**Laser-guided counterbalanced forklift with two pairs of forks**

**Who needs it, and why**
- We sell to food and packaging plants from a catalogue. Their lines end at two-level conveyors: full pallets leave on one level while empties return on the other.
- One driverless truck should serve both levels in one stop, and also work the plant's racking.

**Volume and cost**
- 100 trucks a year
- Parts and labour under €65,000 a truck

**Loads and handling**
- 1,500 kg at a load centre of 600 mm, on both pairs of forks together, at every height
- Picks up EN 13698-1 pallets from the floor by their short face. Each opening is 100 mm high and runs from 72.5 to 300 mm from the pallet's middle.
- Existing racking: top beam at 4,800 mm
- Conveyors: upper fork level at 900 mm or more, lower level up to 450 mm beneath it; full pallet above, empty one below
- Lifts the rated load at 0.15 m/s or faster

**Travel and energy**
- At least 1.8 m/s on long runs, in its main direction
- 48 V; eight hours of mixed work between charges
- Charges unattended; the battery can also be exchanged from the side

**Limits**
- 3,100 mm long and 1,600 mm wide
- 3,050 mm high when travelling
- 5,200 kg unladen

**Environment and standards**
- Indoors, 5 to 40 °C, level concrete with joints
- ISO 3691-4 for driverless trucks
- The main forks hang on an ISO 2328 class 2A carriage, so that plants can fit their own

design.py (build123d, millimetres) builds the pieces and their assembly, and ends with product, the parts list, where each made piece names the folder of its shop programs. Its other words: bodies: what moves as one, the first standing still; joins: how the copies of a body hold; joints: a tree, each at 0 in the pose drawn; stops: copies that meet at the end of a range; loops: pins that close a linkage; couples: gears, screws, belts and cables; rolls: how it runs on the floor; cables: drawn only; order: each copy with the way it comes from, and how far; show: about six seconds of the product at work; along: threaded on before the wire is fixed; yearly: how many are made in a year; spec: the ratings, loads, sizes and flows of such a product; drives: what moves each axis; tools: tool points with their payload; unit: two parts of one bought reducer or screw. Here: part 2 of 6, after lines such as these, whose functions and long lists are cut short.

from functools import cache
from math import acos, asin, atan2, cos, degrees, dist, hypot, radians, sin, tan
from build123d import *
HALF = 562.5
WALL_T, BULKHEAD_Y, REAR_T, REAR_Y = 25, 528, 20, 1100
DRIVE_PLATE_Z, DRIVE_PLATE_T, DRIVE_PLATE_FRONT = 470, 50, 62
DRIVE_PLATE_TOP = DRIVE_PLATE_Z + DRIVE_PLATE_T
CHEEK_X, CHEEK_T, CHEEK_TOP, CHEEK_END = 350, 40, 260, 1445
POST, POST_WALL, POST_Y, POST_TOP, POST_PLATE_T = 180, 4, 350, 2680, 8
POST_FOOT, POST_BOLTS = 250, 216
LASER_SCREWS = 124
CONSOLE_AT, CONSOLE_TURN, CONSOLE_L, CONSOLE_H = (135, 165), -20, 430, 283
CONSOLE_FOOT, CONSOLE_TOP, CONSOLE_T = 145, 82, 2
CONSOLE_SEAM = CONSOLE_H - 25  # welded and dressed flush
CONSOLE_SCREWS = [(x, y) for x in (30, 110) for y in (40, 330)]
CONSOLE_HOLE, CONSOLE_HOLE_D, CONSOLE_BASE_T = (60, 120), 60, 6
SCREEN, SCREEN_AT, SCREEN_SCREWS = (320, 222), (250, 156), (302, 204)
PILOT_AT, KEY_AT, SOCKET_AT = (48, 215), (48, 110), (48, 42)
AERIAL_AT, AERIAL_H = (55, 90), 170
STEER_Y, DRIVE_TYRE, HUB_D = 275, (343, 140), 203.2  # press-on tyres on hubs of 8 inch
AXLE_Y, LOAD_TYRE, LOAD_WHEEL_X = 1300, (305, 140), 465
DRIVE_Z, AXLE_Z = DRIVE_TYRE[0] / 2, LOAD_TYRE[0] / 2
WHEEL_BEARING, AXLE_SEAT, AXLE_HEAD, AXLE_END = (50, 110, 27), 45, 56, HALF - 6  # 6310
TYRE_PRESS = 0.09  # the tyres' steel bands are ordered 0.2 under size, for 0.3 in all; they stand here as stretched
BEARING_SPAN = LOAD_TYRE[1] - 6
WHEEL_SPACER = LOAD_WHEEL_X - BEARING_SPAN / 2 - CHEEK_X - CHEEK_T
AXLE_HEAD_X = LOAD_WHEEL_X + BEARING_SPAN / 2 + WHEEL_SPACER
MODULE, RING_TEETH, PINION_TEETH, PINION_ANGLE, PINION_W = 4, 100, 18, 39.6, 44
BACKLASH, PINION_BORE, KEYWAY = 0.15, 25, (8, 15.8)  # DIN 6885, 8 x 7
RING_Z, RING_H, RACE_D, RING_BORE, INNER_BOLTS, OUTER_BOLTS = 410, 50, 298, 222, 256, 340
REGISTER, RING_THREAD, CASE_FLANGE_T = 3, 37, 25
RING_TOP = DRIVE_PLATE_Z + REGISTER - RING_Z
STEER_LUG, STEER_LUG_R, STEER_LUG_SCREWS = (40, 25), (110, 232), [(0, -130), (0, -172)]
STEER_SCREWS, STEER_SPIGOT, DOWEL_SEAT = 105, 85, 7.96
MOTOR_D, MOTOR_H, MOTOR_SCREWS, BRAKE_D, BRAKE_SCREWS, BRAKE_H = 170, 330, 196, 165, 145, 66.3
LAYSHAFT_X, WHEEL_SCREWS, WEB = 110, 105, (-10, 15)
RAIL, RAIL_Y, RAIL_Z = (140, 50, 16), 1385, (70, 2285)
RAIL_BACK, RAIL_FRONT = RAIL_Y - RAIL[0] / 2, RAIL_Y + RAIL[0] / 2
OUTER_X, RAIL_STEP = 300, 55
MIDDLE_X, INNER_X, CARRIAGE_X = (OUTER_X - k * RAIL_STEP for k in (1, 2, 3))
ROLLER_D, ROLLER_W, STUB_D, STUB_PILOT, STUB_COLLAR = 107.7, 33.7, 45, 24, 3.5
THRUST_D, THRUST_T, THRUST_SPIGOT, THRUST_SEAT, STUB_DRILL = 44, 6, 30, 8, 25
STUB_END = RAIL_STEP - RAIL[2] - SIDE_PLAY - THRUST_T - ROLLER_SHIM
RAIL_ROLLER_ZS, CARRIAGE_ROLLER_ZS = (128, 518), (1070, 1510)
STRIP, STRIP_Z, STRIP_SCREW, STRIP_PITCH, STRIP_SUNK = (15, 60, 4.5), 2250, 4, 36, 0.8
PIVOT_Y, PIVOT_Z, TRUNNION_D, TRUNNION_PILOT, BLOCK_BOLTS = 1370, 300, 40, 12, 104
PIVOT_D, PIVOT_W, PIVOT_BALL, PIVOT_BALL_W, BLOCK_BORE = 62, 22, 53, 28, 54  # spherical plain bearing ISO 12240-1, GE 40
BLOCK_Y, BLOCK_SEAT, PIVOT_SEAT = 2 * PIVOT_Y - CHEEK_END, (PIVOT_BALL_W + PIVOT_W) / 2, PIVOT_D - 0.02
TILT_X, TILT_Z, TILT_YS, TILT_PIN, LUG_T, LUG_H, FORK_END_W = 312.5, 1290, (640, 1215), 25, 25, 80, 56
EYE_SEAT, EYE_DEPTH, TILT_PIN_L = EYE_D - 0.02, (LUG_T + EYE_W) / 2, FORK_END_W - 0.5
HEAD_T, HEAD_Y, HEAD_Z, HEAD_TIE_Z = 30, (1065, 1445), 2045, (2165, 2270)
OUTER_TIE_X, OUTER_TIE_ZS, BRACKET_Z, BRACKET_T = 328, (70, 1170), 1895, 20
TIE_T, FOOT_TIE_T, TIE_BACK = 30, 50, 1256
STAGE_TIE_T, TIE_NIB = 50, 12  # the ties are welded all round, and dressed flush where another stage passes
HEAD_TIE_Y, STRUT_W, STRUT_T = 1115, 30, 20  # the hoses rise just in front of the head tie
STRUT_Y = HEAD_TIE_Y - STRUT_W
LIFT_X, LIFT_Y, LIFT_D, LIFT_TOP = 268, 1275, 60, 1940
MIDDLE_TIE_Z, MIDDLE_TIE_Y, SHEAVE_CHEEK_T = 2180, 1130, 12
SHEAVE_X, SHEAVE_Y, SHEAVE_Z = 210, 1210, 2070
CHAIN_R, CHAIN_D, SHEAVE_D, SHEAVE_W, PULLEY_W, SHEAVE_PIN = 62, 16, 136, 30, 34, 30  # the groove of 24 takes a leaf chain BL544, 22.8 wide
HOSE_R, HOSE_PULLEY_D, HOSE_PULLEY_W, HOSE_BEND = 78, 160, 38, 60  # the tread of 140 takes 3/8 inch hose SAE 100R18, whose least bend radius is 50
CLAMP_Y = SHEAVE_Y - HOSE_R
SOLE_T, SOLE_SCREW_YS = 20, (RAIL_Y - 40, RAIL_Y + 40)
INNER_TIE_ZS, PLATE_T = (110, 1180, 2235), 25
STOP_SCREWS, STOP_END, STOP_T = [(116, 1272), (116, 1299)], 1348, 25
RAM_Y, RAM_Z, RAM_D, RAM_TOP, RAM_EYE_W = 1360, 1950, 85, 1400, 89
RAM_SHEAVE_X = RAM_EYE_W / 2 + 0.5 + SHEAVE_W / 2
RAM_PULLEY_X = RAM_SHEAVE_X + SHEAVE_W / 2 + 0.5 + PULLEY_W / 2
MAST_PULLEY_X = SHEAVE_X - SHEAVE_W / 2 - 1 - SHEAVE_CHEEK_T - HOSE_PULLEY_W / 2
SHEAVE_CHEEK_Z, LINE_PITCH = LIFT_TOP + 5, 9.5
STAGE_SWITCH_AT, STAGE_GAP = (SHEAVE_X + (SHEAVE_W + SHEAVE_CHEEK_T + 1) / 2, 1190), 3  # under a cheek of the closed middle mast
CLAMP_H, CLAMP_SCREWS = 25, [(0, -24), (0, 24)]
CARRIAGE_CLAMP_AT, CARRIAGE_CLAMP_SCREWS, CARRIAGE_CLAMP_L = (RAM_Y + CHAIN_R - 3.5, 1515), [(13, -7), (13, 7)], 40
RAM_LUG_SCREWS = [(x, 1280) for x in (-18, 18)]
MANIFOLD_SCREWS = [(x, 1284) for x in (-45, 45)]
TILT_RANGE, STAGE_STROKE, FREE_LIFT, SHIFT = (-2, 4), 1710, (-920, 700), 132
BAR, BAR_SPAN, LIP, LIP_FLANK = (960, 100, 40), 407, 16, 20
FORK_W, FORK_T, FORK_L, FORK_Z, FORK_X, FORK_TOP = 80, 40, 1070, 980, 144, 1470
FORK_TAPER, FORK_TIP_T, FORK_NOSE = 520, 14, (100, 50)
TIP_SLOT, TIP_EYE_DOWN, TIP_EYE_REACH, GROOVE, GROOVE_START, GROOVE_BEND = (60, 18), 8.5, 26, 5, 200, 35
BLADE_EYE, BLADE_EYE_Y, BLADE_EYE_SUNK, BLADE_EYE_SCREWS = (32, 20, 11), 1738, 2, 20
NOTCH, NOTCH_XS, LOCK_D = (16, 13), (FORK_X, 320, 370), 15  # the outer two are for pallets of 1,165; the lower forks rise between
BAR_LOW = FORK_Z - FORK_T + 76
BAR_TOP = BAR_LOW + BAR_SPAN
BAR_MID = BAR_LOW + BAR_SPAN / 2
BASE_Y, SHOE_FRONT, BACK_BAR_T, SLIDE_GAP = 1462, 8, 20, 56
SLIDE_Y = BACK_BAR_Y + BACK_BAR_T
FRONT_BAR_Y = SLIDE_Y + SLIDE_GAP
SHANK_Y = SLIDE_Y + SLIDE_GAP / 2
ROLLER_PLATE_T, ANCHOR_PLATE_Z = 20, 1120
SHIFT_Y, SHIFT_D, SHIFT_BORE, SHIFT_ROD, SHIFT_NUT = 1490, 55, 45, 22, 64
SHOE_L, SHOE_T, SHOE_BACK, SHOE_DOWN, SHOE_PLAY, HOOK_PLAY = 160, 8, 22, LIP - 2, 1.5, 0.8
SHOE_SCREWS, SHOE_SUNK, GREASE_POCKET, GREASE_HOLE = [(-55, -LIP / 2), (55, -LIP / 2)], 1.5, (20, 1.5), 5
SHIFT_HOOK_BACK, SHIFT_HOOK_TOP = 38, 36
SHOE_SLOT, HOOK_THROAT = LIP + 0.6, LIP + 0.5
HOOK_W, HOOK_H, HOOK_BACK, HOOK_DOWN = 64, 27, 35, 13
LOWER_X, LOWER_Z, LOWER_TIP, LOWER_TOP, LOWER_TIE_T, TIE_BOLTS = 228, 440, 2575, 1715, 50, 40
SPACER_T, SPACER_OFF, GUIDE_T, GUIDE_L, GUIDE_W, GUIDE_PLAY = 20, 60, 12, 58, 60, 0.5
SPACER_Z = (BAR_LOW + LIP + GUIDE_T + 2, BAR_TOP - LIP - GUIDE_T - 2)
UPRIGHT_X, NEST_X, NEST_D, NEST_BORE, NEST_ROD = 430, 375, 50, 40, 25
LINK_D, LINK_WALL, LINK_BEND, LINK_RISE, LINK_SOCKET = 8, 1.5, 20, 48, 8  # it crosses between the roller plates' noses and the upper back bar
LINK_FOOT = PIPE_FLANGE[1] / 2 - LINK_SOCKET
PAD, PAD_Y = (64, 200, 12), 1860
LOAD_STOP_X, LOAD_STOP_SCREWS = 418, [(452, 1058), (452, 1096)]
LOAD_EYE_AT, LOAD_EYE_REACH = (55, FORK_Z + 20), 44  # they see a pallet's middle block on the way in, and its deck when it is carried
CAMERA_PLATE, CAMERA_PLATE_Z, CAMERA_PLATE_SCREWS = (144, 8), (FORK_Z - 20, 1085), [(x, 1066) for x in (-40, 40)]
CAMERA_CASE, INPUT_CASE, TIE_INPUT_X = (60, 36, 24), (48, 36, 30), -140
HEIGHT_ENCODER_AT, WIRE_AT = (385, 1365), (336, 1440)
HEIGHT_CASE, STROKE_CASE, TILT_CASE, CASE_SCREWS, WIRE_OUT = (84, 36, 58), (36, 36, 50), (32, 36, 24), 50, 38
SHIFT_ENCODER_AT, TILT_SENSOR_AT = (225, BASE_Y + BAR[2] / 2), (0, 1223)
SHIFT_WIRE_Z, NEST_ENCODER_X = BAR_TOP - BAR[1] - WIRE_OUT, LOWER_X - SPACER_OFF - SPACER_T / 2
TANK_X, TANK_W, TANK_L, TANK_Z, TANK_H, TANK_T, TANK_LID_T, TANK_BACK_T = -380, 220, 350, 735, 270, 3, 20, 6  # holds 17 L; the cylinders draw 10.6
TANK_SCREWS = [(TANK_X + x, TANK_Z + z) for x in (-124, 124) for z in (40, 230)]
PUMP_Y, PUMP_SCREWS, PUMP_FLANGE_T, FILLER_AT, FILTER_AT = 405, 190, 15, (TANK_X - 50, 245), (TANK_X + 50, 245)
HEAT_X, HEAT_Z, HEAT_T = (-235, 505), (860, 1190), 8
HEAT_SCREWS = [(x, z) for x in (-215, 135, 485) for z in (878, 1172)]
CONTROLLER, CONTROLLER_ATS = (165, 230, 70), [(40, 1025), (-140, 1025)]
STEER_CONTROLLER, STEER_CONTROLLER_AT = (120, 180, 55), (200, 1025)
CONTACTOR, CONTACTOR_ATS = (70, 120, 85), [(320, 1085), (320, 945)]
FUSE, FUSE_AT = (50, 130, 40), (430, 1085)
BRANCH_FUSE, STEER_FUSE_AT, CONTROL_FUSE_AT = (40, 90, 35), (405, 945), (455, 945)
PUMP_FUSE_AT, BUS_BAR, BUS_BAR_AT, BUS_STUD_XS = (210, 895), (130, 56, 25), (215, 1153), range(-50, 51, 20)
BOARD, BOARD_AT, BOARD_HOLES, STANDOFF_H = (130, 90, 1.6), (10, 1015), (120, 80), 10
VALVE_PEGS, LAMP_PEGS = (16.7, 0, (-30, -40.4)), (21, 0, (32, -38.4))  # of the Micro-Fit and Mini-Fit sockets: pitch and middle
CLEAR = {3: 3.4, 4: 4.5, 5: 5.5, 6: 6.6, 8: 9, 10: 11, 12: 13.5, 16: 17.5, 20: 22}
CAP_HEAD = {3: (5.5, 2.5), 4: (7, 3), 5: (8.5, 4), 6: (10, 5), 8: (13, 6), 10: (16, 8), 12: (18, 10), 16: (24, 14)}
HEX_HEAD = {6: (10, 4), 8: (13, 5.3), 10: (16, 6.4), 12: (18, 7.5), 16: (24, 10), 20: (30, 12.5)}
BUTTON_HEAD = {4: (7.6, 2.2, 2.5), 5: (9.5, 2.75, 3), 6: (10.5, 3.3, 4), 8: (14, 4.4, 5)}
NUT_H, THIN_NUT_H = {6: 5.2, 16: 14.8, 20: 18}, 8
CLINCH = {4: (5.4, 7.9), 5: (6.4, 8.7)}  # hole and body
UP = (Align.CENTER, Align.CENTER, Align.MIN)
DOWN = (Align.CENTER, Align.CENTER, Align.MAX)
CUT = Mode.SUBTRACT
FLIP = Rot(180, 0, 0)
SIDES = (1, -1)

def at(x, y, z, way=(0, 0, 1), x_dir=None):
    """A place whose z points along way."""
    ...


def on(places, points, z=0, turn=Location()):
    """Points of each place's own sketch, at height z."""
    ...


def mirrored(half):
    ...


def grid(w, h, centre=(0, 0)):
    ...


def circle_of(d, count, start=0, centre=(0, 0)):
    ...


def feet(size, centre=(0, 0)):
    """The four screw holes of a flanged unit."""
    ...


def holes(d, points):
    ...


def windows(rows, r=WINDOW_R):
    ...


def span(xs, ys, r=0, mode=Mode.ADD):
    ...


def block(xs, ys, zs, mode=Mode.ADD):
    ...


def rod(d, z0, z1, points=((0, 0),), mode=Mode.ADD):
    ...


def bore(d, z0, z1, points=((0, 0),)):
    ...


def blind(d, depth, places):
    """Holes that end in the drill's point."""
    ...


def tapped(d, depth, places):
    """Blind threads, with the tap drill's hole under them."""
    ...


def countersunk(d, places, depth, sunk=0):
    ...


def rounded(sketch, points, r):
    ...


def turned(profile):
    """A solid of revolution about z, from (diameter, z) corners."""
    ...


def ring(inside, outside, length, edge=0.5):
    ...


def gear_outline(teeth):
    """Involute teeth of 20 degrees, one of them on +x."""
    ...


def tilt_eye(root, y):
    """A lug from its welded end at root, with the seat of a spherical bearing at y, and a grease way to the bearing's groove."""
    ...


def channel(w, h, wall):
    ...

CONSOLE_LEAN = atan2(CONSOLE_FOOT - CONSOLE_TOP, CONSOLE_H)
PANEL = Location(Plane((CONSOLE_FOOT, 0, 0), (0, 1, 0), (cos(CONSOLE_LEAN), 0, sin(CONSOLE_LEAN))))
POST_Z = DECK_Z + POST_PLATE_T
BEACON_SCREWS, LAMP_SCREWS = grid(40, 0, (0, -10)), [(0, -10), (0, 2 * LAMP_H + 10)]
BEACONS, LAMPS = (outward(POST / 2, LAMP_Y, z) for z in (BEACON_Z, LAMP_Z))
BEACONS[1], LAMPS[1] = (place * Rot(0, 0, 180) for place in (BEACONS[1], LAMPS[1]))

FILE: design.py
def make_post():
    home = Pos(0, -POST_Y, -POST_Z)
    with BuildPart() as post:
        with BuildSketch():
            RectangleRounded(POST, POST, 2 * POST_WALL)
            RectangleRounded(POST - 2 * POST_WALL, POST - 2 * POST_WALL, POST_WALL, mode=CUT)
        extrude(amount=POST_TOP - POST_PLATE_T - POST_Z)
        with Locations(*[home * place for place in on(BEACONS, BEACON_SCREWS) + on(LAMPS, LAMP_SCREWS)]):
            Hole(2, 2 * POST_WALL)
        with Locations(*[home * place for place in on(BEACONS + LAMPS, [(0, 50)])]):
            Hole(8, 2 * POST_WALL)
    return post.part


def make_post_foot():
    with BuildPart() as plate:
        with BuildSketch():
            RectangleRounded(POST_FOOT, POST_FOOT, 12)
            Circle(60, mode=CUT)
            holes(CLEAR[8], grid(POST_BOLTS, POST_BOLTS))
        extrude(amount=POST_PLATE_T)
    return plate.part


def make_post_cap():
    with BuildPart() as plate:
        with BuildSketch():
            RectangleRounded(POST, POST, 2 * POST_WALL)
            Circle(51, mode=CUT)
            holes(6, circle_of(LASER_SCREWS, 3, 90))
        extrude(amount=POST_PLATE_T)
    return plate.part


def console_section(inset):
    """The wedge inside the housing's outer face, or inset behind it."""
    top = [(CONSOLE_TOP, CONSOLE_H), (0, CONSOLE_H)]
    with BuildSketch() as wedge:
        Polygon((0, -20), (CONSOLE_FOOT + 20 * tan(CONSOLE_LEAN), -20), *top, align=None)
        rounded(wedge, top, 2 * CONSOLE_T)
        if inset:
            offset(amount=-inset, kind=Kind.INTERSECTION)
    return wedge.sketch


def make_console_shell():
    outer, inner = console_section(0), console_section(CONSOLE_T)
    with BuildPart() as shell:
        with BuildSketch(Plane.XZ):
            add(outer)
            add(inner, mode=CUT)
            Polygon((-10, CONSOLE_SEAM), (10, CONSOLE_SEAM), (CONSOLE_FOOT - 10, 0), *[(CONSOLE_FOOT + k * cos(CONSOLE_LEAN), 0.5 + k * sin(CONSOLE_LEAN)) for k in (-CONSOLE_T - 0.1, 5)], (CONSOLE_FOOT + 5, 300), (-10, 300), align=None, mode=Mode.INTERSECT)
        extrude(amount=-CONSOLE_L)
        with BuildSketch(Plane(PANEL)):
            with Locations(SCREEN_AT):
                Rectangle(SCREEN[0] - 36, SCREEN[1] - 36)
            with Locations(PILOT_AT, KEY_AT, SOCKET_AT):
                Circle(22.5 / 2)
            with Locations(*grid(*SCREEN_SCREWS, SCREEN_AT)):
                Circle(CLINCH[4][0] / 2)
        extrude(amount=-2 * CONSOLE_T, mode=CUT)
        bore(12.5, CONSOLE_H - CONSOLE_T, CONSOLE_H, [AERIAL_AT])
    return shell.part


def make_console_back():
    with BuildPart() as plate:
        with BuildSketch():
            span((0, CONSOLE_L), (0, CONSOLE_SEAM))
        extrude(amount=CONSOLE_T)
    return plate.part


def make_console_end():
    inner = console_section(CONSOLE_T)
    with BuildPart() as plate:
        with BuildSketch():
            add(inner)
            span((0, CONSOLE_FOOT), (0, CONSOLE_H), mode=Mode.INTERSECT)
            with Locations((42, 62)):
                SlotOverall(40, 18, rotation=90, mode=CUT)
        extrude(amount=CONSOLE_T)
    return plate.part


def make_console_base():
    with BuildPart() as plate:
        with BuildSketch():
            span((CONSOLE_T, CONSOLE_FOOT - CONSOLE_T - 1.4), (CONSOLE_T, CONSOLE_L - CONSOLE_T))
            holes(6, CONSOLE_SCREWS)
            holes(CONSOLE_HOLE_D, [CONSOLE_HOLE])
        extrude(amount=CONSOLE_BASE_T)
    return plate.part


# Oil tank and heat plate

TANK_Y = (BULKHEAD_Y - TANK_BACK_T - TANK_L, BULKHEAD_Y - TANK_BACK_T)


def make_tank_shell():
    with BuildPart() as shell:
        with BuildSketch() as section:
            span((-TANK_W / 2, TANK_W / 2 + 3), (0, TANK_H))
            span((TANK_T - TANK_W / 2, TANK_W), (TANK_T, TANK_H + 1), mode=CUT)
            rounded(section, [(-TANK_W / 2, 0)], 2 * TANK_T)
            rounded(section, [(TANK_T - TANK_W / 2, TANK_T)], TANK_T)
        extrude(amount=TANK_L)
    return shell.part


def make_tank_side():
    with BuildPart() as plate:
        with BuildSketch():
            span(TANK_Y, (TANK_Z + TANK_T, TANK_Z + TANK_H))
        extrude(amount=TANK_T)
    return plate.part


def make_tank_front():
    with BuildPart() as plate:
        with BuildSketch():
            span((-TANK_W / 2 - 3, TANK_W / 2 + 3), (-3, TANK_H))
        extrude(amount=TANK_T)
    return plate.part


def make_tank_back():
    with BuildPart() as plate:
        with BuildSketch():
            span((TANK_X - TANK_W / 2 - 27, TANK_X + TANK_W / 2 + 27), (TANK_Z - 5, TANK_Z + TANK_H + TANK_LID_T + 5), 6)
            holes(CLEAR[8], TANK_SCREWS)
        extrude(amount=TANK_BACK_T)
    return plate.part


def make_tank_lid():
    with BuildPart() as plate:
        with BuildSketch():
            span((TANK_X - TANK_W / 2 - 3, TANK_X + TANK_W / 2 + 3), (TANK_Y[0] - TANK_T - 3, TANK_Y[1]))
            holes(120, [(TANK_X, PUMP_Y)])
            holes(20, [FILLER_AT, FILTER_AT])
        extrude(amount=TANK_LID_T)
        tapped(8, 12, on(Location(), circle_of(PUMP_SCREWS, 4, 45, (TANK_X, PUMP_Y)), TANK_LID_T))  # blind, so that no oil passes the flange's seal
    return plate.part


PANEL_UNITS = [*((CONTROLLER, spot) for spot in CONTROLLER_ATS), (STEER_CONTROLLER, STEER_CONTROLLER_AT), *((CONTACTOR, spot) for spot in CONTACTOR_ATS), (FUSE, FUSE_AT), (BRANCH_FUSE, STEER_FUSE_AT), (BRANCH_FUSE, CONTROL_FUSE_AT), ((FUSE[1], FUSE[0]), PUMP_FUSE_AT), (BUS_BAR, BUS_BAR_AT)]
PANEL_SCREWS = [p for size, spot in PANEL_UNITS for p in feet(size, spot)]


def make_heat_plate():
    with BuildPart() as plate:
        with BuildSketch():
            span(HEAT_X, HEAT_Z, 8)
            holes(CLEAR[8], HEAT_SCREWS)
            holes(5, PANEL_SCREWS)
        extrude(amount=HEAT_T)
    return plate.part


# Wheels and steering


def make_drive_hub():
    w = DRIVE_TYRE[1] / 2
    with BuildPart() as hub:
        add(turned([(62, WEB[0]), (160, WEB[0]), (176, -w), (HUB_D - 2, -w), (HUB_D + TYRE_PRESS, 2 - w), (HUB_D + TYRE_PRESS, w - 2), (HUB_D - 2, w), (176, w), (160, WEB[1]), (62, WEB[1]), (60, WEB[1] - 1), (60, WEB[0] + 1)]))
        bore(CLEAR[12], *WEB, circle_of(WHEEL_SCREWS, 6))
        bore(10, *WEB, circle_of(WHEEL_SCREWS, 2, 90))  # jacking threads
    return hub.part


def make_load_hub():
    w, (_, seat, deep) = LOAD_TYRE[1] / 2, WHEEL_BEARING
    shoulder = BEARING_SPAN / 2 - deep
    half = [(98, shoulder), (seat - 0.04, shoulder), (seat - 0.04, w - 1), (seat + 2, w), (HUB_D - 2, w), (HUB_D + TYRE_PRESS, w - 2)]
    return turned(half + [(d, -z) for d, z in reversed(half)])


def make_load_axle():
    """Its screw clamps bearings and spacers against the cheek; it is drawn out through the side plate by the thread in its head."""
    top, end = AXLE_HEAD_X - AXLE_END, AXLE_HEAD_X - CHEEK_X - 1
    step, head, journal, seat = end - CHEEK_T, AXLE_HEAD - 0.03, WHEEL_BEARING[0] - 0.02, AXLE_SEAT - 0.03
    with BuildPart() as axle:
        add(turned([(0, top), (head - 2, top), (head, top + 1), (head, 0), (journal, 0), (journal, step - 1), (journal - 2, step), (seat, step), (seat, end - 1), (seat - 2, end), (0, end)]))
        tapped(16, 38, [Pos(0, 0, end)])
        tapped(12, 18, [Pos(0, 0, top) * FLIP])
    return axle.part


def make_bearing_spacer():
    return ring(50.5, 62, BEARING_SPAN - 2 * WHEEL_BEARING[2])


def make_wheel_spacer():
    return ring(50.5, 62, WHEEL_SPACER)


def make_steering_pinion():
    teeth = gear_outline(PINION_TEETH)
    with BuildPart() as pinion:
        with BuildSketch():
            add(teeth)
            Circle(PINION_BORE / 2, mode=CUT)
            span((0, KEYWAY[1]), (-KEYWAY[0] / 2, KEYWAY[0] / 2), mode=CUT)
        extrude(amount=PINION_W)
    return pinion.part


def make_steering_lug():
    with BuildPart() as lug:
        block((-STEER_LUG[0] / 2, STEER_LUG[0] / 2), [-r for r in STEER_LUG_R], (0, STEER_LUG[1]))
        bore(CLEAR[12], 0, STEER_LUG[1], STEER_LUG_SCREWS)
    return lug.part


# Mast

RAIL_L = RAIL_Z[1] - RAIL_Z[0]
STRIP_THREADS = [at(x, RAIL[1], z, (0, 1, 0)) for x, z in grid(RAIL[0] - RAIL[2], STRIP_PITCH, (0, STRIP_Z - RAIL_Z[0]))]  # a pair for each hand


def make_outer_rail():
    section = channel(*RAIL)
    with BuildPart() as rail:
        extrude(section, amount=RAIL_L)
        blind(TRUNNION_PILOT, 8, [at(s * (RAIL_Y - PIVOT_Y), 0, PIVOT_Z - RAIL_Z[0], (0, -1, 0)) for s in SIDES])  # one for each hand
        tapped(STRIP_SCREW, 10, STRIP_THREADS)
    return rail.part


def make_moving_rail():
    section = channel(*RAIL)
    with BuildPart() as rail:
        extrude(section, amount=RAIL_L)
        with Locations(*[at(0, 0, z - RAIL_Z[0], (0, -1, 0)) for z in RAIL_ROLLER_ZS]):
            Hole(STUB_PILOT / 2, RAIL[2])
        tapped(8, 18, on(Location(), [(y - RAIL_Y, RAIL[2] / 2) for y in SOLE_SCREW_YS], 0, FLIP))
        tapped(STRIP_SCREW, 10, STRIP_THREADS)
    return rail.part


def make_wear_strip():
    """On the back flange at a rail's top, it guides the next stage by its greased web."""
    with BuildPart() as strip:
        Box(*STRIP, align=UP)
        countersunk(STRIP_SCREW, on(Location(), grid(0, STRIP_PITCH), STRIP[2]), STRIP[2], STRIP_SUNK)
    return strip.part


def make_roller_stub():
    with BuildPart() as stub:
        add(turned([(0, -13), (STUB_PILOT - 2.1, -13), (STUB_PILOT - 0.1, -12), (STUB_PILOT - 0.1, 0), (58, 0), (58, STUB_COLLAR), (STUB_D + 0.02, STUB_COLLAR), (STUB_D + 0.02, STUB_END - 1), (STUB_D - 2, STUB_END), (0, STUB_END)]))
        bore(THRUST_SPIGOT, STUB_END - THRUST_SEAT, STUB_END)
        blind(STUB_DRILL, THRUST_SEAT + 1, [Pos(0, 0, STUB_END)])
    return stub.part


def make_thrust_pad():  # runs on the greased web, and keeps the roller's face off it
    spigot, deep = THRUST_SPIGOT + 0.09, THRUST_SEAT - 1
    return turned([(0, -deep), (spigot - 2, -deep), (spigot, 1 - deep), (spigot, 0), (THRUST_D, 0), (THRUST_D, THRUST_T - 1), (THRUST_D - 2, THRUST_T), (0, THRUST_T)])


def make_trunnion():
    collar, pilot, seat = CHEEK_X - OUTER_X, TRUNNION_PILOT - 0.1, TRUNNION_D + 0.02  # m6
    end = collar + PIVOT_BALL_W
    return turned([(0, -6), (pilot - 2, -6), (pilot, -5), (pilot, 0), (80, 0), (80, 15), (45, collar), (seat, collar), (seat, end - 1), (seat - 2, end), (0, end)])


def make_mast_block():
    high = PIVOT_Z - CHEEK_TOP
    with BuildPart() as piece:
        Box(2 * (CHEEK_END - PIVOT_Y), 2 * high, CHEEK_T, align=UP)
        bore(PIVOT_SEAT, 0, BLOCK_SEAT)  # M7
        bore(BLOCK_BORE, 0, CHEEK_T)
        with Locations(*[at(s * BLOCK_BOLTS / 2, high, CHEEK_T / 2, (0, 1, 0)) for s in SIDES]):
            Hole(CLEAR[20] / 2, 2 * high)
    return piece.part


def make_outer_foot_tie():
    ear = [(OUTER_TIE_X, WIRE_AT[1] - 30), (WIRE_AT[0] + 10, WIRE_AT[1] - 10), (WIRE_AT[0] + 10, RAIL_FRONT - 5)]
    half = [(OUTER_TIE_X - 40, 1190), (OUTER_TIE_X, 1230), *ear, (OUTER_X, RAIL_FRONT - 5), (OUTER_X, RAIL_BACK), (MIDDLE_X + 5, RAIL_BACK), (MIDDLE_X + 5, RAIL_BACK - 3), (229, RAIL_BACK - 3), (229, TIE_BACK - 6)]
    with BuildPart() as tie:
        with BuildSketch():
            Polygon(*mirrored(half), align=None)
            holes(8, mirrored([(OUTER_X, RAIL_BACK)]))  # clears the rail's corner
            holes(CLEAR[12], mirrored([(LIFT_X, LIFT_Y)]))
            holes(6, [WIRE_AT])
        extrude(amount=TIE_T)
    return tie.part


def make_outer_tie():
    half = [(OUTER_TIE_X - 40, 1203), (OUTER_TIE_X, 1243), (OUTER_TIE_X, 1380), (OUTER_X, 1380), (OUTER_X, LIFT_Y - LIFT_D / 2 - 2)]
    with BuildPart() as tie:
        with BuildSketch():
            Polygon(*mirrored(half), align=None)
            holes(6, grid(CASE_SCREWS, 0, TILT_SENSOR_AT))
        extrude(amount=PLATE_T)
    return tie.part


def make_cylinder_bracket():
    with BuildPart() as plate:
        with BuildSketch():
            Polygon((128, STRUT_Y), (228, STRUT_Y), (OUTER_X + 18, 1230), (OUTER_X + 18, 1345), (OUTER_X, 1345), (OUTER_X, RAIL_BACK), (MIDDLE_X + 5, RAIL_BACK), (MIDDLE_X + 5, RAIL_BACK - 3), (229, RAIL_BACK - 3), (229, 1235), (128, 1182), align=None)
            holes(LIFT_D + 0.6, [(LIFT_X, LIFT_Y)])
            holes(CLEAR[16], [(SHEAVE_X, SHEAVE_Y - CHAIN_R)])
            windows([(MAST_PULLEY_X, CLAMP_Y, HOSE_PULLEY_W + 2, 26)], 8)
            holes(18, [STAGE_SWITCH_AT])
            holes(6, [(MAST_PULLEY_X, CLAMP_Y + y) for x, y in CLAMP_SCREWS])
        extrude(amount=BRACKET_T)
    return plate.part


def make_chain_strut():
    """Leads the pull of the chain's dead end from the bracket into the head tie."""
    with BuildPart() as plate:
        with BuildSketch():
            span((STRUT_Y, HEAD_TIE_Y), (BRACKET_Z + BRACKET_T, HEAD_TIE_Z[0]))
        extrude(amount=STRUT_T)
    return plate.part


def make_head_plate():
    top = [(HEAD_Y[1], RAIL_Z[1]), (HEAD_Y[0], RAIL_Z[1])]
    with BuildPart() as plate:
        with BuildSketch() as outline:
            Polygon((HEAD_Y[1], HEAD_Z), *top, (HEAD_Y[0], HEAD_TIE_Z[0]), (HEAD_Y[0] + 85, HEAD_Z), align=None)
            rounded(outline, top, 12)
        extrude(amount=HEAD_T)
    return plate.part


def make_head_tie():
    with BuildPart() as plate:
        with BuildSketch():
            span((-OUTER_X, OUTER_X), HEAD_TIE_Z)
        extrude(amount=HEAD_TIE_Y - HEAD_Y[0])
    return plate.part


def make_tilt_lug():
    return tilt_eye(1380, TILT_YS[1])


def make_middle_tie():
    edge = MIDDLE_X - RAIL[1]
    half = [(250, MIDDLE_TIE_Y), (OUTER_X - 5, MIDDLE_TIE_Y + 90), (OUTER_X - 5, RAIL_BACK - 5), (MIDDLE_X, RAIL_BACK - 5), (MIDDLE_X, RAIL_BACK), (edge, RAIL_BACK), (edge, TIE_BACK - 6)]
    with BuildPart() as tie:
        with BuildSketch():
            Polygon(*mirrored(half), align=None)
            holes(CLEAR[12], mirrored([(LIFT_X, LIFT_Y)]))
        extrude(amount=STAGE_TIE_T)
    return tie.part


def sheave_cheek(front):
    with BuildPart() as plate:
        with BuildSketch():
            Polygon((MIDDLE_TIE_Y, MIDDLE_TIE_Z), (MIDDLE_TIE_Y, SHEAVE_CHEEK_Z), (SHEAVE_Y, SHEAVE_CHEEK_Z), (front, 2000), (front, MIDDLE_TIE_Z), align=None)
            holes(SHEAVE_PIN + 0.2, [(SHEAVE_Y, SHEAVE_Z)])
        extrude(amount=SHEAVE_CHEEK_T)
    return plate.part


def make_outer_sheave_cheek():
    return sheave_cheek(RAIL_BACK)


def make_inner_sheave_cheek():
    return sheave_cheek(TIE_BACK - 6)


def make_middle_sole():
    half = [(222, TIE_BACK), (222, RAIL_BACK), (MIDDLE_X - 8, RAIL_BACK), (MIDDLE_X + 2, RAIL_BACK + 24), (MIDDLE_X + 2, RAIL_FRONT), (INNER_X - RAIL[1], RAIL_FRONT), (INNER_X - RAIL[1], RAIL_BACK)]  # its cut corners pass the wear strips
    with BuildPart() as plate:
        with BuildSketch():
            Polygon(*mirrored(half), align=None)
            holes(CLEAR[8], mirrored([(MIDDLE_X - RAIL[2] / 2, y) for y in SOLE_SCREW_YS]))
        extrude(amount=SOLE_T)
    return plate.part


def make_inner_foot_tie():
    half = [(226, TIE_BACK), (226, RAIL_BACK - 5), (INNER_X, RAIL_BACK - 5), (INNER_X, RAIL_BACK), (44, RAIL_BACK), (44, RAM_Y + 25), (24, RAM_Y + 45)]
    with BuildPart() as tie:
        with BuildSketch():
            Polygon(*mirrored(half), align=None)
            holes(CLEAR[16], mirrored([(SHEAVE_X, SHEAVE_Y + CHAIN_R)]))
            holes(CLEAR[12], [(0, RAM_Y)])
        extrude(amount=FOOT_TIE_T)
        tapped(8, 18, on(Location(), MANIFOLD_SCREWS, FOOT_TIE_T))
        tapped(10, 18, on(Location(), mirrored(STOP_SCREWS), 0, FLIP))
    return tie.part


def make_carriage_stop():
    with BuildPart() as stop:
        with BuildSketch():
            span((STOP_SCREWS[0][0] - 21, STOP_SCREWS[0][0] + 21), (TIE_BACK, STOP_END), 4)
            holes(CLEAR[10], STOP_SCREWS)
        extrude(amount=STOP_T)
    return stop.part


def make_inner_tie():
    """Its ends pass the hose pulleys; its nibs are welded to the tips of the rails' flanges."""
    edge, nib = INNER_X - RAIL[1], RAIL_BACK + TIE_NIB
    half = [(132, TIE_BACK), (edge, 1298), (INNER_X, 1298), (INNER_X, RAIL_BACK), (edge, RAIL_BACK), (edge, nib), (RAM_PULLEY_X, nib), (RAM_PULLEY_X, RAIL_BACK)]
    with BuildPart() as tie:
        with BuildSketch():
            Polygon(*mirrored(half), align=None)
            holes(8, mirrored([(edge, RAIL_BACK)]))  # clears the rail's corner
            holes(CLEAR[16], mirrored([(RAM_SHEAVE_X, RAM_Y - CHAIN_R)]))
            for s in SIDES:
                span((s * (RAM_PULLEY_X - 16), s * (RAM_PULLEY_X + 16)), (RAM_Y - CHAIN_R - 12, RAIL_BACK + 20), 6, CUT)
        extrude(amount=STAGE_TIE_T)
        tapped(10, 22, on(Location(), RAM_LUG_SCREWS, STAGE_TIE_T))
    return tie.part


def make_inner_head_tie():
    half = [(INNER_X, TIE_BACK), (INNER_X, RAIL_BACK), (CARRIAGE_X, RAIL_BACK), (CARRIAGE_X, STOP_END), (120, STOP_END), (120, 1305), (112, 1281)]
    with BuildPart() as tie:
        with BuildSketch():
            Polygon(*mirrored(half), align=None)
        extrude(amount=STAGE_TIE_T)
    return tie.part


def pulley(pitch_r, rim, width):
    w, tread = width / 2, 2 * pitch_r - CHAIN_D
    half = [(SHEAVE_PIN + 0.2, w - 0.5), (SHEAVE_PIN + 1.2, w), (rim, w), (rim, w - 2.5), (tread, w - 2.5)]
    return turned(half + [(d, -z) for d, z in reversed(half)])


def make_hose_pulley():
    return pulley(HOSE_R, HOSE_PULLEY_D, HOSE_PULLEY_W)


def make_ram_pulley():
    return pulley(CHAIN_R, SHEAVE_D, PULLEY_W)


def headed_pin(d, length, play, thread):
    """A pin with a head under z = 0, and a thread for the end screw."""
    with BuildPart() as pin:
        add(turned([(0, -5), (d + 7, -5), (d + 8, -4.5), (d + 8, 0), (d - play, 0), (d - play, length - 1), (d - play - 2, length), (0, length)]))
        tapped(thread, 24, [Pos(0, 0, length)])
    return pin.part


MAST_PIN_X = (MAST_PULLEY_X - HOSE_PULLEY_W / 2 - 0.5, SHEAVE_X + SHEAVE_W / 2 + 0.5 + SHEAVE_CHEEK_T + 0.1)
RAM_PIN_X = RAM_PULLEY_X + PULLEY_W / 2 + 0.5


def make_sheave_pin():
    return headed_pin(SHEAVE_PIN, MAST_PIN_X[1] - MAST_PIN_X[0], 0.02, 12)


def make_crosshead_pin():
    return headed_pin(SHEAVE_PIN, 2 * RAM_PIN_X, 0.02, 8)


def make_tilt_pin():
    """Shorter than the clevis, so that its screw draws the ears onto the bearing's ball: only the ball turns."""
    return headed_pin(TILT_PIN, TILT_PIN_L, 0.02, 12)

# Carriage, side shifter and forks


def make_roller_plate():
    back, top = RAIL_Y - 50, CARRIAGE_ROLLER_ZS[1] + 50
    heel, shoulder = INNER_TIE_ZS[0] - FREE_LIFT[0], INNER_TIE_ZS[2] - FREE_LIFT[1]
    with BuildPart() as plate:
        with BuildSketch():
            Polygon((back, heel), (STOP_END + 2, heel), (STOP_END + 16, BAR_LOW), (BASE_Y, BAR_LOW), (BASE_Y, BAR_MID - 55), (SHIFT_Y + 38, BAR_MID - 35), (SHIFT_Y + 38, BAR_MID + 35), (BASE_Y, BAR_MID + 55), (BASE_Y, top), (STOP_END + 16, top), (STOP_END + 4, shoulder), (back, shoulder), align=None)
            holes(STUB_PILOT, [(RAIL_Y, z) for z in CARRIAGE_ROLLER_ZS])
            holes(SHIFT_D + 0.6, [(SHIFT_Y, BAR_MID)])
            holes(6, [(CARRIAGE_CLAMP_AT[0] + y, CARRIAGE_CLAMP_AT[1] + z) for y, z in CARRIAGE_CLAMP_SCREWS])
        extrude(amount=ROLLER_PLATE_T)
    return plate.part


def make_anchor_plate():
    x = CARRIAGE_X - ROLLER_PLATE_T
    with BuildPart() as plate:
        with BuildSketch():
            Polygon(*mirrored([(x, BASE_Y - 2), (x, 1400), (47, 1400), (47, RAM_Y + 50)]), align=None)
            holes(CLEAR[16], mirrored([(RAM_SHEAVE_X, RAM_Y + CHAIN_R)]))
        extrude(amount=PLATE_T)
    return plate.part


def bar(screws, flank=0):
    """x along it, y from its back face, z down from the lip. flank: the angle of the lip's back."""
    back = BAR[2] - LIP
    with BuildPart() as piece:
        with BuildSketch(Plane.YZ):
            Polygon((0, -BAR[1]), (BAR[2], -BAR[1]), (BAR[2], 0), (back, 0), (back - LIP * tan(radians(flank)), -LIP), (0, -LIP), align=None)
        extrude(amount=BAR[0] / 2, both=True)
        for d, x, z in screws:
            with Locations(at(x, BAR[2], z, (0, 1, 0))):
                Hole(d / 2, BAR[2])
    return piece.part


ENCODER_SCREWS = grid(0, CASE_SCREWS, HEIGHT_ENCODER_AT)


def make_carriage_bar():
    """No fork hangs on it: its lip is square, as the slide of the shift shoes."""
    with BuildPart() as piece:
        add(bar([(6, x, z - BAR_TOP) for x, z in ENCODER_SCREWS]))
        tapped(6, 14, on(Pos(0, -BASE_Y), grid(CASE_SCREWS, 0, SHIFT_ENCODER_AT), -BAR[1], FLIP))
    return piece.part


def make_fork_bar():
    """Lip, flank and notches to ISO 2328 class 2: the latch pins only locate the forks, and the hooks carry them."""
    with BuildPart() as piece:
        add(bar([(8, x, BAR_LOW - z) for x, z in mirrored(LOAD_STOP_SCREWS) + CAMERA_PLATE_SCREWS], LIP_FLANK))
        with Locations(*mirrored([(x, BAR[2] / 2) for x in NOTCH_XS])):
            Box(NOTCH[0], BAR[2], NOTCH[1], align=DOWN, mode=CUT)
    return piece.part


def make_shift_hook():
    """Welded to the back bar; it carries the frame. x along the bar, y from the bar's front face, z from the top of its lip."""
    with BuildPart() as hook:
        with BuildSketch(Plane.YZ):
            span((-SHIFT_HOOK_BACK, SHOE_FRONT), (-SHOE_DOWN, SHIFT_HOOK_TOP))
            span((-SHOE_BACK, SHOE_FRONT), (-SHOE_DOWN, SHOE_T), mode=CUT)
        extrude(amount=SHOE_L / 2, both=True)
        tapped(5, 16, on(Location(), SHOE_SCREWS, SHOE_T, FLIP))
        bore(GREASE_HOLE, SHOE_T, SHIFT_HOOK_TOP, [(0, -LIP / 2)])
        bore(6, SHIFT_HOOK_TOP - 9, SHIFT_HOOK_TOP, [(0, -LIP / 2)])  # grease nipple
    return hook.part


SHOE_SECTION = [(-SHOE_BACK, -SHOE_DOWN), (SHOE_FRONT, -SHOE_DOWN), (SHOE_FRONT, SHOE_T - 6), (SHOE_FRONT - 6, SHOE_T), (-SHOE_BACK, SHOE_T)]


def make_shift_shoe():
    """The hook's liner. Its bevel clears the weld, and its pocket leads grease to all three faces of the lip."""
    with BuildPart() as shoe:
        with BuildSketch(Plane.YZ):
            Polygon(*SHOE_SECTION, align=None)
            span(((-LIP - SHOE_SLOT) / 2, (SHOE_SLOT - LIP) / 2), (-LIP, 0), mode=CUT)
        extrude(amount=SHOE_L / 2, both=True)
        countersunk(5, on(Location(), SHOE_SCREWS, 0, FLIP), SHOE_T, SHOE_SUNK)
        bore(GREASE_POCKET[0], -SHOE_DOWN, GREASE_POCKET[1], [(0, -LIP / 2)])
        bore(GREASE_HOLE, 0, SHOE_T, [(0, -LIP / 2)])
    return shoe.part


def make_back_bar():
    with BuildPart() as plate:
        with BuildSketch():
            span((-UPRIGHT_X - SPACER_T, UPRIGHT_X + SPACER_T), (-85, SHIFT_HOOK_TOP + 8))
        extrude(amount=BACK_BAR_T)
    return plate.part


def make_shank_spacer():
    with BuildPart() as plate:
        with BuildSketch():
            span((SLIDE_Y, FRONT_BAR_Y), SPACER_Z)
            holes(6, grid(0, CASE_SCREWS, (SHANK_Y, BAR_MID)))
        extrude(amount=SPACER_T)
        tapped(8, 20, [at(SHANK_Y, z, SPACER_T / 2, (0, s, 0)) for z, s in zip(SPACER_Z, (-1, 1))])
    return plate.part


def make_upright():
    with BuildPart() as plate:
        with BuildSketch():
            span((SLIDE_Y, FRONT_BAR_Y), (BAR_LOW + LIP, LOWER_TOP - 3))
        extrude(amount=SPACER_T)
    return plate.part


def make_cylinder_seat():
    with BuildPart() as plate:
        with BuildSketch():
            span((LOWER_X + SPACER_OFF + SPACER_T / 2, UPRIGHT_X), (SLIDE_Y, FRONT_BAR_Y))
            holes(CLEAR[12], [(NEST_X, SHANK_Y)])
        extrude(amount=SPACER_T)
    return plate.part


def make_shift_lug():
    with BuildPart() as plate:
        with BuildSketch():
            span((BASE_Y + 2, SLIDE_Y), (BAR_MID - 45, SHIFT_WIRE_Z + 12))
            holes(CLEAR[12], [(SHIFT_Y, BAR_MID)])
            holes(6, [(SHIFT_ENCODER_AT[1], SHIFT_WIRE_Z)])
        extrude(amount=SPACER_T)
    return plate.part


GUIDE_FACE, GUIDE_SLOT = SPACER_OFF - (FORK_W + GUIDE_PLAY) / 2, FORK_T + GUIDE_PLAY


def make_shank_guide():
    """A greased channel round one edge of a shank, x toward it. The bars back its flanges; its ear only hangs it on the spacer's end."""
    back, w = -SPACER_T / 2, (SLIDE_GAP - GUIDE_PLAY) / 2
    with BuildPart() as guide:
        block((back, back + GUIDE_W), (-w, w), (-GUIDE_L, GUIDE_T))
        block((back, -back), (-w, w), (-GUIDE_L, 0), CUT)
        block((GUIDE_FACE, GUIDE_W), (-GUIDE_SLOT / 2, GUIDE_SLOT / 2), (-GUIDE_L, GUIDE_T), CUT)
        bore(CLEAR[8], 0, GUIDE_T)
    return guide.part


def make_fork_tie():
    with BuildPart() as tie:
        with BuildSketch():
            span((-UPRIGHT_X - SPACER_T, UPRIGHT_X + SPACER_T), (SLIDE_Y, FRONT_BAR_Y))
            holes(CLEAR[16], mirrored(grid(TIE_BOLTS, 0, (LOWER_X, SHANK_Y))))
            holes(CLEAR[12], mirrored([(NEST_X, SHANK_Y)]))
        extrude(amount=LOWER_TIE_T)
        tapped(6, 15, on(Location(), [(NEST_ENCODER_X - WIRE_OUT, SHANK_Y), *grid(CASE_SCREWS, 0, (TIE_INPUT_X, SHANK_Y))], 0, FLIP))
    return tie.part


def make_link_pipe():
    """Joins the piston sides of the two nest cylinders; z from the middle of their flanges."""
    with BuildPart() as pipe:
        with BuildLine(Plane.XZ):
            FilletPolyline(*mirrored([(NEST_X, LINK_FOOT), (NEST_X, LINK_RISE)]), radius=LINK_BEND)
        with BuildSketch(Plane((NEST_X, 0, LINK_FOOT))):
            Circle(LINK_D / 2)
            Circle(LINK_D / 2 - LINK_WALL, mode=CUT)
        sweep()
    return pipe.part


CAMERA_AT = (0, LOAD_EYE_AT[1])


def make_camera_plate():
    """Hangs from the lower fork bar between the upper forks, behind their shanks' faces."""
    with BuildPart() as plate:
        with BuildSketch():
            span((-CAMERA_PLATE[0] / 2, CAMERA_PLATE[0] / 2), CAMERA_PLATE_Z, 10)
            holes(CLEAR[8], CAMERA_PLATE_SCREWS)
            holes(12, mirrored([LOAD_EYE_AT]))
            holes(6, grid(0, CASE_SCREWS, CAMERA_AT))
            holes(20, [CAMERA_AT])
        extrude(amount=CAMERA_PLATE[1])
    return plate.part


def make_fork_pad():
    with BuildPart() as pad:
        with BuildSketch():
            RectangleRounded(*PAD[:2], 12)
        extrude(amount=PAD[2])
    return pad.part


def make_load_stop():
    x0, x1, low = LOAD_STOP_X, BAR[0] / 2 + 5, FORK_Z - 22
    with BuildPart() as plate:
        with BuildSketch() as outline:
            Polygon((x0, low), (HALF, low), (HALF, low + 26), (x1, low + 26), (x1, 1250), (x0, 1250), align=None)
            rounded(outline, [(x0, 1250), (x1, 1250)], 25)
            holes(CLEAR[8], LOAD_STOP_SCREWS)
        extrude(amount=20)
    return plate.part


def make_output_board():
    with BuildPart() as board:
        with BuildSketch():
            Rectangle(*BOARD[:2])
            holes(3.2, grid(*BOARD_HOLES))
            holes(3, grid(*VALVE_PEGS) + grid(*LAMP_PEGS))
        extrude(amount=BOARD[2])
    return board.part


# Standard parts


@cache
def make_screw(size):
    standard, d, length = size.split()[0], *map(int, size.split()[1][1:].split("x"))
    with BuildPart() as screw:
        add(turned([(0, 0), (d, 0), (d, 0.6 - length), (d - 1.2, -length), (0, -length)]))
        if standard == "ISO4017":
            flats, top = HEX_HEAD[d]
            with BuildSketch():
                RegularPolygon(flats / 2, 6, major_radius=False)
            extrude(amount=top)
            return screw.part
        if standard == "ISO4762":
            (across_head, key), top = CAP_HEAD[d], d
            rod(across_head, 0, top)
        elif standard == "ISO7380":
            across_head, top, key = BUTTON_HEAD[d]
            add(turned([(0, 0), (across_head, 0), (across_head, 0.15 * top), (0.85 * across_head, 0.55 * top), (0.55 * across_head, top), (0, top)]))
        else:
            top, key = 0, round(0.62 * d + 0.3)
            add(turned([(0, 0), (2.24 * d, 0), (d, -0.62 * d), (0, -0.62 * d)]))
        with BuildSketch(Plane.XY.offset(top)):
            RegularPolygon(key / 2, 6, major_radius=False)
        extrude(amount=-0.4 * d, mode=CUT)
    return screw.part


def make_nut(d, high=None):
    with BuildPart() as nut:
        with BuildSketch():
            RegularPolygon(HEX_HEAD[d][0] / 2, 6, major_radius=False)
            Circle(d / 2, mode=CUT)
        extrude(amount=high or NUT_H[d])
    return nut.part


def make_clinch_nut(d):
    shank, body = CLINCH[d]
    return turned([(d, -0.9), (shank, -0.9), (shank, 0), (body, 0), (body, 2), (d, 2)])


def make_tube(inside, outside, z0, z1):
    return turned([(inside, z0), (outside, z0), (outside, z1), (inside, z1)])


def make_pin(d, z0, z1):
    return turned([(0, z0), (d - 1.2, z0), (d, z0 + 0.6), (d, z1 - 0.6), (d - 1.2, z1), (0, z1)])


def make_standoff():
    with BuildPart() as standoff:
        with BuildSketch():
            RegularPolygon(2.75, 6, major_radius=False)
        extrude(amount=STANDOFF_H)
        rod(3, -6, 0)
        bore(3, STANDOFF_H - 6, STANDOFF_H)
    return standoff.part


def make_end_washer():
    with BuildPart() as washer:
        rod(36, 0, 5)
        countersunk(8, [Pos(0, 0, 5)], 5)
    return washer.part


def make_grease_nipple():
    with BuildPart() as nipple:
        add(turned([(0, -5.5), (4.8, -5.5), (6, -4.9), (6, 3), (4.9, 4.4), (4.9, 5.8), (6.5, 6.8), (6.5, 7.9), (3.2, 10.5), (0, 10.5)]))
        with BuildSketch():
            RegularPolygon(3.5, 6, major_radius=False, rotation=30)
        extrude(amount=3)
        bore(2.5, -5.5, 3)
    return nipple.part


def make_key():
    with BuildPart() as key:
        with BuildSketch(Plane.YZ.offset(8.5)):
            with Locations((0, PINION_W / 2)):
                SlotOverall(36, 8, rotation=90)
        extrude(amount=7)
    return key.part


# Wheels and drive unit


def make_tyre(d, w):
    return turned([(HUB_D, -w / 2), (HUB_D + 20, -w / 2), (d - 14, 4 - w / 2), (d, 12 - w / 2), (d, w / 2 - 12), (d - 14, w / 2 - 4), (HUB_D + 20, w / 2), (HUB_D, w / 2)])


def make_wheel_bearing_inner():
    return make_tube(WHEEL_BEARING[0], 69, 0, WHEEL_BEARING[2])


def make_wheel_bearing_outer():
    return make_tube(69.1, WHEEL_BEARING[1], 0, WHEEL_BEARING[2])


def make_slewing_inner():
    with BuildPart() as inner:
        add(turned([(RING_BORE, 10), (RACE_D - 0.1, 10), (RACE_D - 0.1, 20), (RACE_D + 11.9, 26), (RACE_D + 11.9, 34), (RACE_D - 0.1, 40), (RACE_D - 0.1, RING_TOP - 1), (RACE_D - 2.1, RING_TOP), (RING_BORE, RING_TOP)]))
        bore(16, RING_TOP - RING_THREAD, RING_TOP, circle_of(INNER_BOLTS, 8, 22.5))
    return inner.part


def make_slewing_outer():
    teeth = gear_outline(RING_TEETH)
    with BuildPart() as outer:
        extrude(teeth, amount=RING_H)
        add(turned([(0, 0), (RACE_D, 0), (RACE_D, 19.9), (RACE_D + 12, 25.9), (RACE_D + 12, 34.1), (RACE_D, 40.1), (RACE_D, RING_H), (0, RING_H)]), mode=CUT)
        bore(CLEAR[16], 0, RING_H, circle_of(OUTER_BOLTS, 8, 22.5))
        bore(26, RING_H - 17, RING_H, circle_of(OUTER_BOLTS, 8, 22.5))
    return outer.part


WHEEL_AXIS = at(0, 0, DRIVE_Z, (1, 0, 0))


def make_gear_case():
    with BuildPart() as case:
        rod(380, RING_Z - CASE_FLANGE_T, RING_Z)
        with BuildSketch(Plane.XY.offset(350)):
            with Locations((LAYSHAFT_X, 0)):
                Circle(100)
            Circle(50)
        extrude(amount=36)
        with BuildSketch(Plane.YZ.offset(80)):
            with Locations((0, DRIVE_Z)):
                Circle(120)
            Polygon(*mirrored([(105, DRIVE_Z + 55), (65, 351)]), align=None)
        extrude(amount=100)
        with Locations(WHEEL_AXIS):
            rod(140, 40, 81)
            bore(50.1, 39, 172)
            bore(216, 88, 153)
        bore(186, 357, 384, [(LAYSHAFT_X, 0)])
        bore(40, 240, 290, [(LAYSHAFT_X, 0)])
        bore(30.1, 289, 400, [(LAYSHAFT_X, 0)])
        bore(42, 356, RING_Z)
        bore(16, RING_Z - 24, RING_Z, circle_of(OUTER_BOLTS, 8, 22.5))
        bore(8, RING_Z - 18, RING_Z, circle_of(MOTOR_SCREWS, 4, 45))
        bore(12, RING_Z - CASE_FLANGE_T, RING_Z, STEER_LUG_SCREWS)
    return case.part


def make_gearbox_input():
    with BuildPart() as gear:
        add(turned([(0, 358), (39, 358), (39, 384), (41.9, 384), (41.9, RING_Z - 2), (23.96, RING_Z - 2), (23.96, 386), (0, 386)]))
        block((10, 13), (-8, 8), (386, RING_Z - 2))  # drives by a flat
    return gear.part


def make_gearbox_layshaft():
    return turned([(0, 245), (36, 245), (36, 280), (30, 280), (30, 357.1), (180, 357.1), (180, 383.9), (30, 383.9), (30, 398), (0, 398)])


def make_gearbox_output():
    with BuildPart() as output:
        add(turned([(0, WEB[1] - 12), (59.95, WEB[1] - 12), (59.95, WEB[1]), (136, WEB[1]), (136, 39.9), (50, 39.9), (50, 129), (210, 129), (210, 140), (120, 152.9), (50, 152.9), (50, 170), (0, 170)]))
        bore(12, WEB[1], WEB[1] + 23, circle_of(WHEEL_SCREWS, 6))
    return output.part


def make_motor_stator():
    with BuildPart() as stator:
        add(turned([(30.1, 0), (216, 0), (216, 12), (MOTOR_D, 12), (MOTOR_D, MOTOR_H), (30.1, MOTOR_H), (30.1, MOTOR_H - 25), (96, MOTOR_H - 25), (96, 25), (30.1, 25)]))
        block((-30, 30), (-104, -78), (MOTOR_H - 90, MOTOR_H - 5))  # terminal box
        bore(CLEAR[8], 0, 12, circle_of(MOTOR_SCREWS, 4, 45))
        bore(8, MOTOR_H - 18, MOTOR_H, circle_of(BRAKE_SCREWS, 3, 90))
    return stator.part


def make_motor_rotor():
    top = MOTOR_H + BRAKE_H - 2
    with BuildPart() as rotor:
        add(turned([(0, -22), (24, -22), (24, 0), (30, 0), (30, 25.1), (40, 25.1), (40, 55), (95, 55), (95, MOTOR_H - 55), (40, MOTOR_H - 55), (40, MOTOR_H - 25.1), (30, MOTOR_H - 25.1), (30, top), (0, top)]))
        for zs in ((-22, 0), (MOTOR_H - 1, top)):  # flats for the keyed ends that drive gear and brake
            block((10, 16), (-12, 12), zs, CUT)
    return rotor.part


def make_brake_body():
    with BuildPart() as body:
        add(turned([(127, 0), (BRAKE_D, 0), (BRAKE_D, BRAKE_H), (52, BRAKE_H), (52, 13.2), (127, 13.2)]))
        bore(CLEAR[8], 0, BRAKE_H, circle_of(BRAKE_SCREWS, 3, 90))
        bore(4, BRAKE_H - 10, BRAKE_H, grid(70, 0))
    return body.part


def make_brake_disc():
    with BuildPart() as disc:
        add(turned([(30, 0.2), (125, 0.2), (125, 13), (50, 13), (50, 30), (30, 30)]))
        block((10, 16), (-12, 12), (0.2, 30))
    return disc.part


def make_motor_encoder():
    with BuildPart() as encoder:
        rod(82, 0, 4)
        rod(58, 4, 32)
        bore(CLEAR[4], 0, 4, grid(70, 0))
    return encoder.part


def flanged_case(d, high):
    """A round unit that stands on the drive plate, its spigot in the plate."""
    with BuildPart() as case:
        rod(STEER_SPIGOT, -DRIVE_PLATE_T, 0)
        rod(122, 0, 12)
        rod(d, 12, high)
        bore(CLEAR[8], 0, 12, circle_of(STEER_SCREWS, 4, 45))
    return case.part


PINION_Z = RING_Z + 3
SHAFT_END = PINION_Z - DRIVE_PLATE_TOP


def make_steering_motor():
    with BuildPart() as motor:
        add(flanged_case(80, 120))
        block((-40, 40), (-40, 40), (120, 270))
        chamfer(motor.edges().filter_by(Axis.Z).group_by(Axis.Z)[-1], 18)
        block((-18, 18), (-58, -39), (215, 255))  # plug
        bore(32.1, -DRIVE_PLATE_T, 10)
        bore(44.1, -10.1, 0.1)
        bore(8.02, 0, 12, grid(STEER_SCREWS, 0))  # dowels
    return motor.part


def make_steering_shaft():
    key = make_key()
    with BuildPart() as shaft:
        add(turned([(0, SHAFT_END + 0.5), (24, SHAFT_END + 0.5), (24.99, SHAFT_END + 1), (24.99, SHAFT_END + PINION_W), (32, SHAFT_END + PINION_W), (32, -10), (44, -10), (44, 0), (32, 0), (32, 9), (0, 9)]))
        with Locations((0, 0, SHAFT_END)):
            add(key, mode=CUT)
        bore(12, SHAFT_END, SHAFT_END + 26)
    return shaft.part


def make_steering_encoder():
    with BuildPart() as encoder:
        add(flanged_case(58, 75))
        bore(12.1, -DRIVE_PLATE_T, 10)
        bore(20.1, -10.1, 0.1)
    return encoder.part


def make_encoder_pinion():
    teeth = gear_outline(PINION_TEETH)
    with BuildPart() as pinion:
        with BuildSketch(Plane.XY.offset(SHAFT_END + 25)):
            add(teeth)
        extrude(amount=15)
        rod(12, SHAFT_END + 40, 9)
        rod(20, -10, 0)
    return pinion.part


# Forged fork arms


def groove_line(length, top):
    """The middle of the fork's side, which bending does not strain: from near the tip to height top on the shank."""
    thick = FORK_TIP_T + (FORK_T - FORK_TIP_T) * GROOVE_START / FORK_TAPER
    return [(length - GROOVE_START, -thick / 2), (length - FORK_TAPER, -FORK_T / 2), (-FORK_T / 2, -FORK_T / 2), (-FORK_T / 2, top)]


def tip_eye(length):
    return at(length - TIP_SLOT[0], -TIP_EYE_DOWN, FORK_W / 2, (1, 0, 0), (0, 0, 1))


def lead_way(length):
    """The ends of the hole from the back of the tip's sensor into the groove."""
    x, y = groove_line(length, 0)[0]
    return (tip_eye(length) * Pos(0, 0, -TIP_EYE_REACH)).position, Vector(x, y, FORK_W - GROOVE / 2)


def fork_arm(length, high, groove_top):
    """From the corner between the blade's top and the shank's face. The tip tapers both ways, round the slot of its sensor."""
    (nose, narrow), (start, end) = FORK_NOSE, lead_way(length)
    with BuildPart() as arm:
        with BuildSketch() as outline:
            Polygon((0, 0), (0, high), (-FORK_T, high), (-FORK_T, -FORK_T), (length - FORK_TAPER, -FORK_T), (length, -FORK_TIP_T), (length, -5), (length - 30, 0), align=None)
            rounded(outline, [(0, 0)], 20)
            rounded(outline, [(-FORK_T, -FORK_T)], 35)
        extrude(amount=FORK_W)
        with BuildSketch(Plane.XZ):
            with Locations((length, FORK_W / 2)):
                for s in SIDES:
                    Polygon(*[(x, s * z / 2) for x, z in ((0, narrow), (0, FORK_W), (-nose, FORK_W))][::s], align=None)
                Rectangle(2 * TIP_SLOT[0], TIP_SLOT[1])
        extrude(amount=FORK_T, both=True, mode=CUT)
        with BuildSketch(Plane.XY.offset(FORK_W)):
            with BuildLine():
                FilletPolyline(*groove_line(length, groove_top), radius=GROOVE_BEND)
                offset(amount=GROOVE / 2)
            make_face()
        extrude(amount=-GROOVE, mode=CUT)
        with Locations(tip_eye(length)):
            bore(8, -TIP_EYE_REACH - 4, 0)
        with Locations(Plane(start, z_dir=end - start)):
            bore(GROOVE - 0.5, 0, (end - start).length)
    return arm.part


LOCK_AT = (-FORK_T - LIP / 2, BAR_TOP - FORK_Z + HOOK_H, FORK_W / 2)
UPPER_GROOVE_TOP = BAR_MID - 40 - FORK_Z


def make_upper_fork():
    arm, flank = fork_arm(FORK_L, FORK_TOP - FORK_Z, UPPER_GROOVE_TOP), HOOK_DOWN * tan(radians(LIP_FLANK))
    with BuildPart() as fork:
        add(arm)
        with BuildSketch(Plane.XY.offset((FORK_W - HOOK_W) / 2)):
            for lip, s in zip((BAR_TOP - FORK_Z, BAR_LOW - HOOK_PLAY - FORK_Z), SIDES):
                hook = [(0, 0), (0, HOOK_H), (HOOK_BACK, HOOK_H), (HOOK_BACK, -HOOK_DOWN), (HOOK_THROAT + flank, -HOOK_DOWN), (HOOK_THROAT, 0)]
                Polygon(*[(-FORK_T - x, lip + s * y) for x, y in hook][::s], align=None)
        extrude(amount=HOOK_W)
        with Locations(at(*LOCK_AT, (0, 1, 0))):
            bore(LOCK_D + 0.1, -HOOK_H, 0)
    return fork.part


def make_lock_pin():
    """Its spring lies in the hook; the lever lifts it out of the notch."""
    with BuildPart() as pin:
        add(make_pin(LOCK_D, -HOOK_H - NOTCH[1] + 2, 12))
        block((-5, 5), (-26, 0), (0, 10))
    return pin.part


LOWER_FACE = SHANK_Y + FORK_T / 2
LOWER_L, LOWER_H = LOWER_TIP - LOWER_FACE, LOWER_TOP - LOWER_Z
LOWER_GROOVE_TOP = LOWER_H - 15
BLADE_EYE_SEAT = Pos(BLADE_EYE_Y - LOWER_FACE, -BLADE_EYE_SUNK - BLADE_EYE[1] / 2, FORK_W - BLADE_EYE[2] - 1)


def make_lower_fork():
    arm = fork_arm(LOWER_L, LOWER_H, LOWER_GROOVE_TOP)
    with BuildPart() as fork:
        add(arm)
        chamfer(fork.edges().group_by(Axis.Y)[-1], 3)
        tapped(16, 26, [at(x, LOWER_H, z, (0, 1, 0)) for x, z in grid(0, TIE_BOLTS, (-FORK_T / 2, FORK_W / 2))])
        with Locations(BLADE_EYE_SEAT):
            Box(BLADE_EYE[0] + 4, BLADE_EYE[1] + 2 * BLADE_EYE_SUNK, FORK_W, align=UP, mode=CUT)
            bore(3, -8, 0, grid(BLADE_EYE_SCREWS, 0))
    return fork.part


# Hydraulics and mast fittings


def make_roller_inner():
    return turned([(STUB_D, 0), (70, 0), (70, 10), (78, 10), (78, 20), (70, 20), (70, 30), (STUB_D, 30)])


def make_roller_tyre():
    return turned([(70.1, 0.5), (ROLLER_D - 4, 0.5), (ROLLER_D, 2.5), (ROLLER_D, ROLLER_W - 4), (ROLLER_D - 8, ROLLER_W), (70.1, ROLLER_W), (70.1, 20.05), (78.1, 20.05), (78.1, 9.95), (70.1, 9.95)])


def make_sheave_inner():
    w = SHEAVE_W / 2
    half = [(SHEAVE_PIN, w), (50, w), (50, 8), (66, 8)]
    return turned(half + [(d, -z) for d, z in reversed(half)])
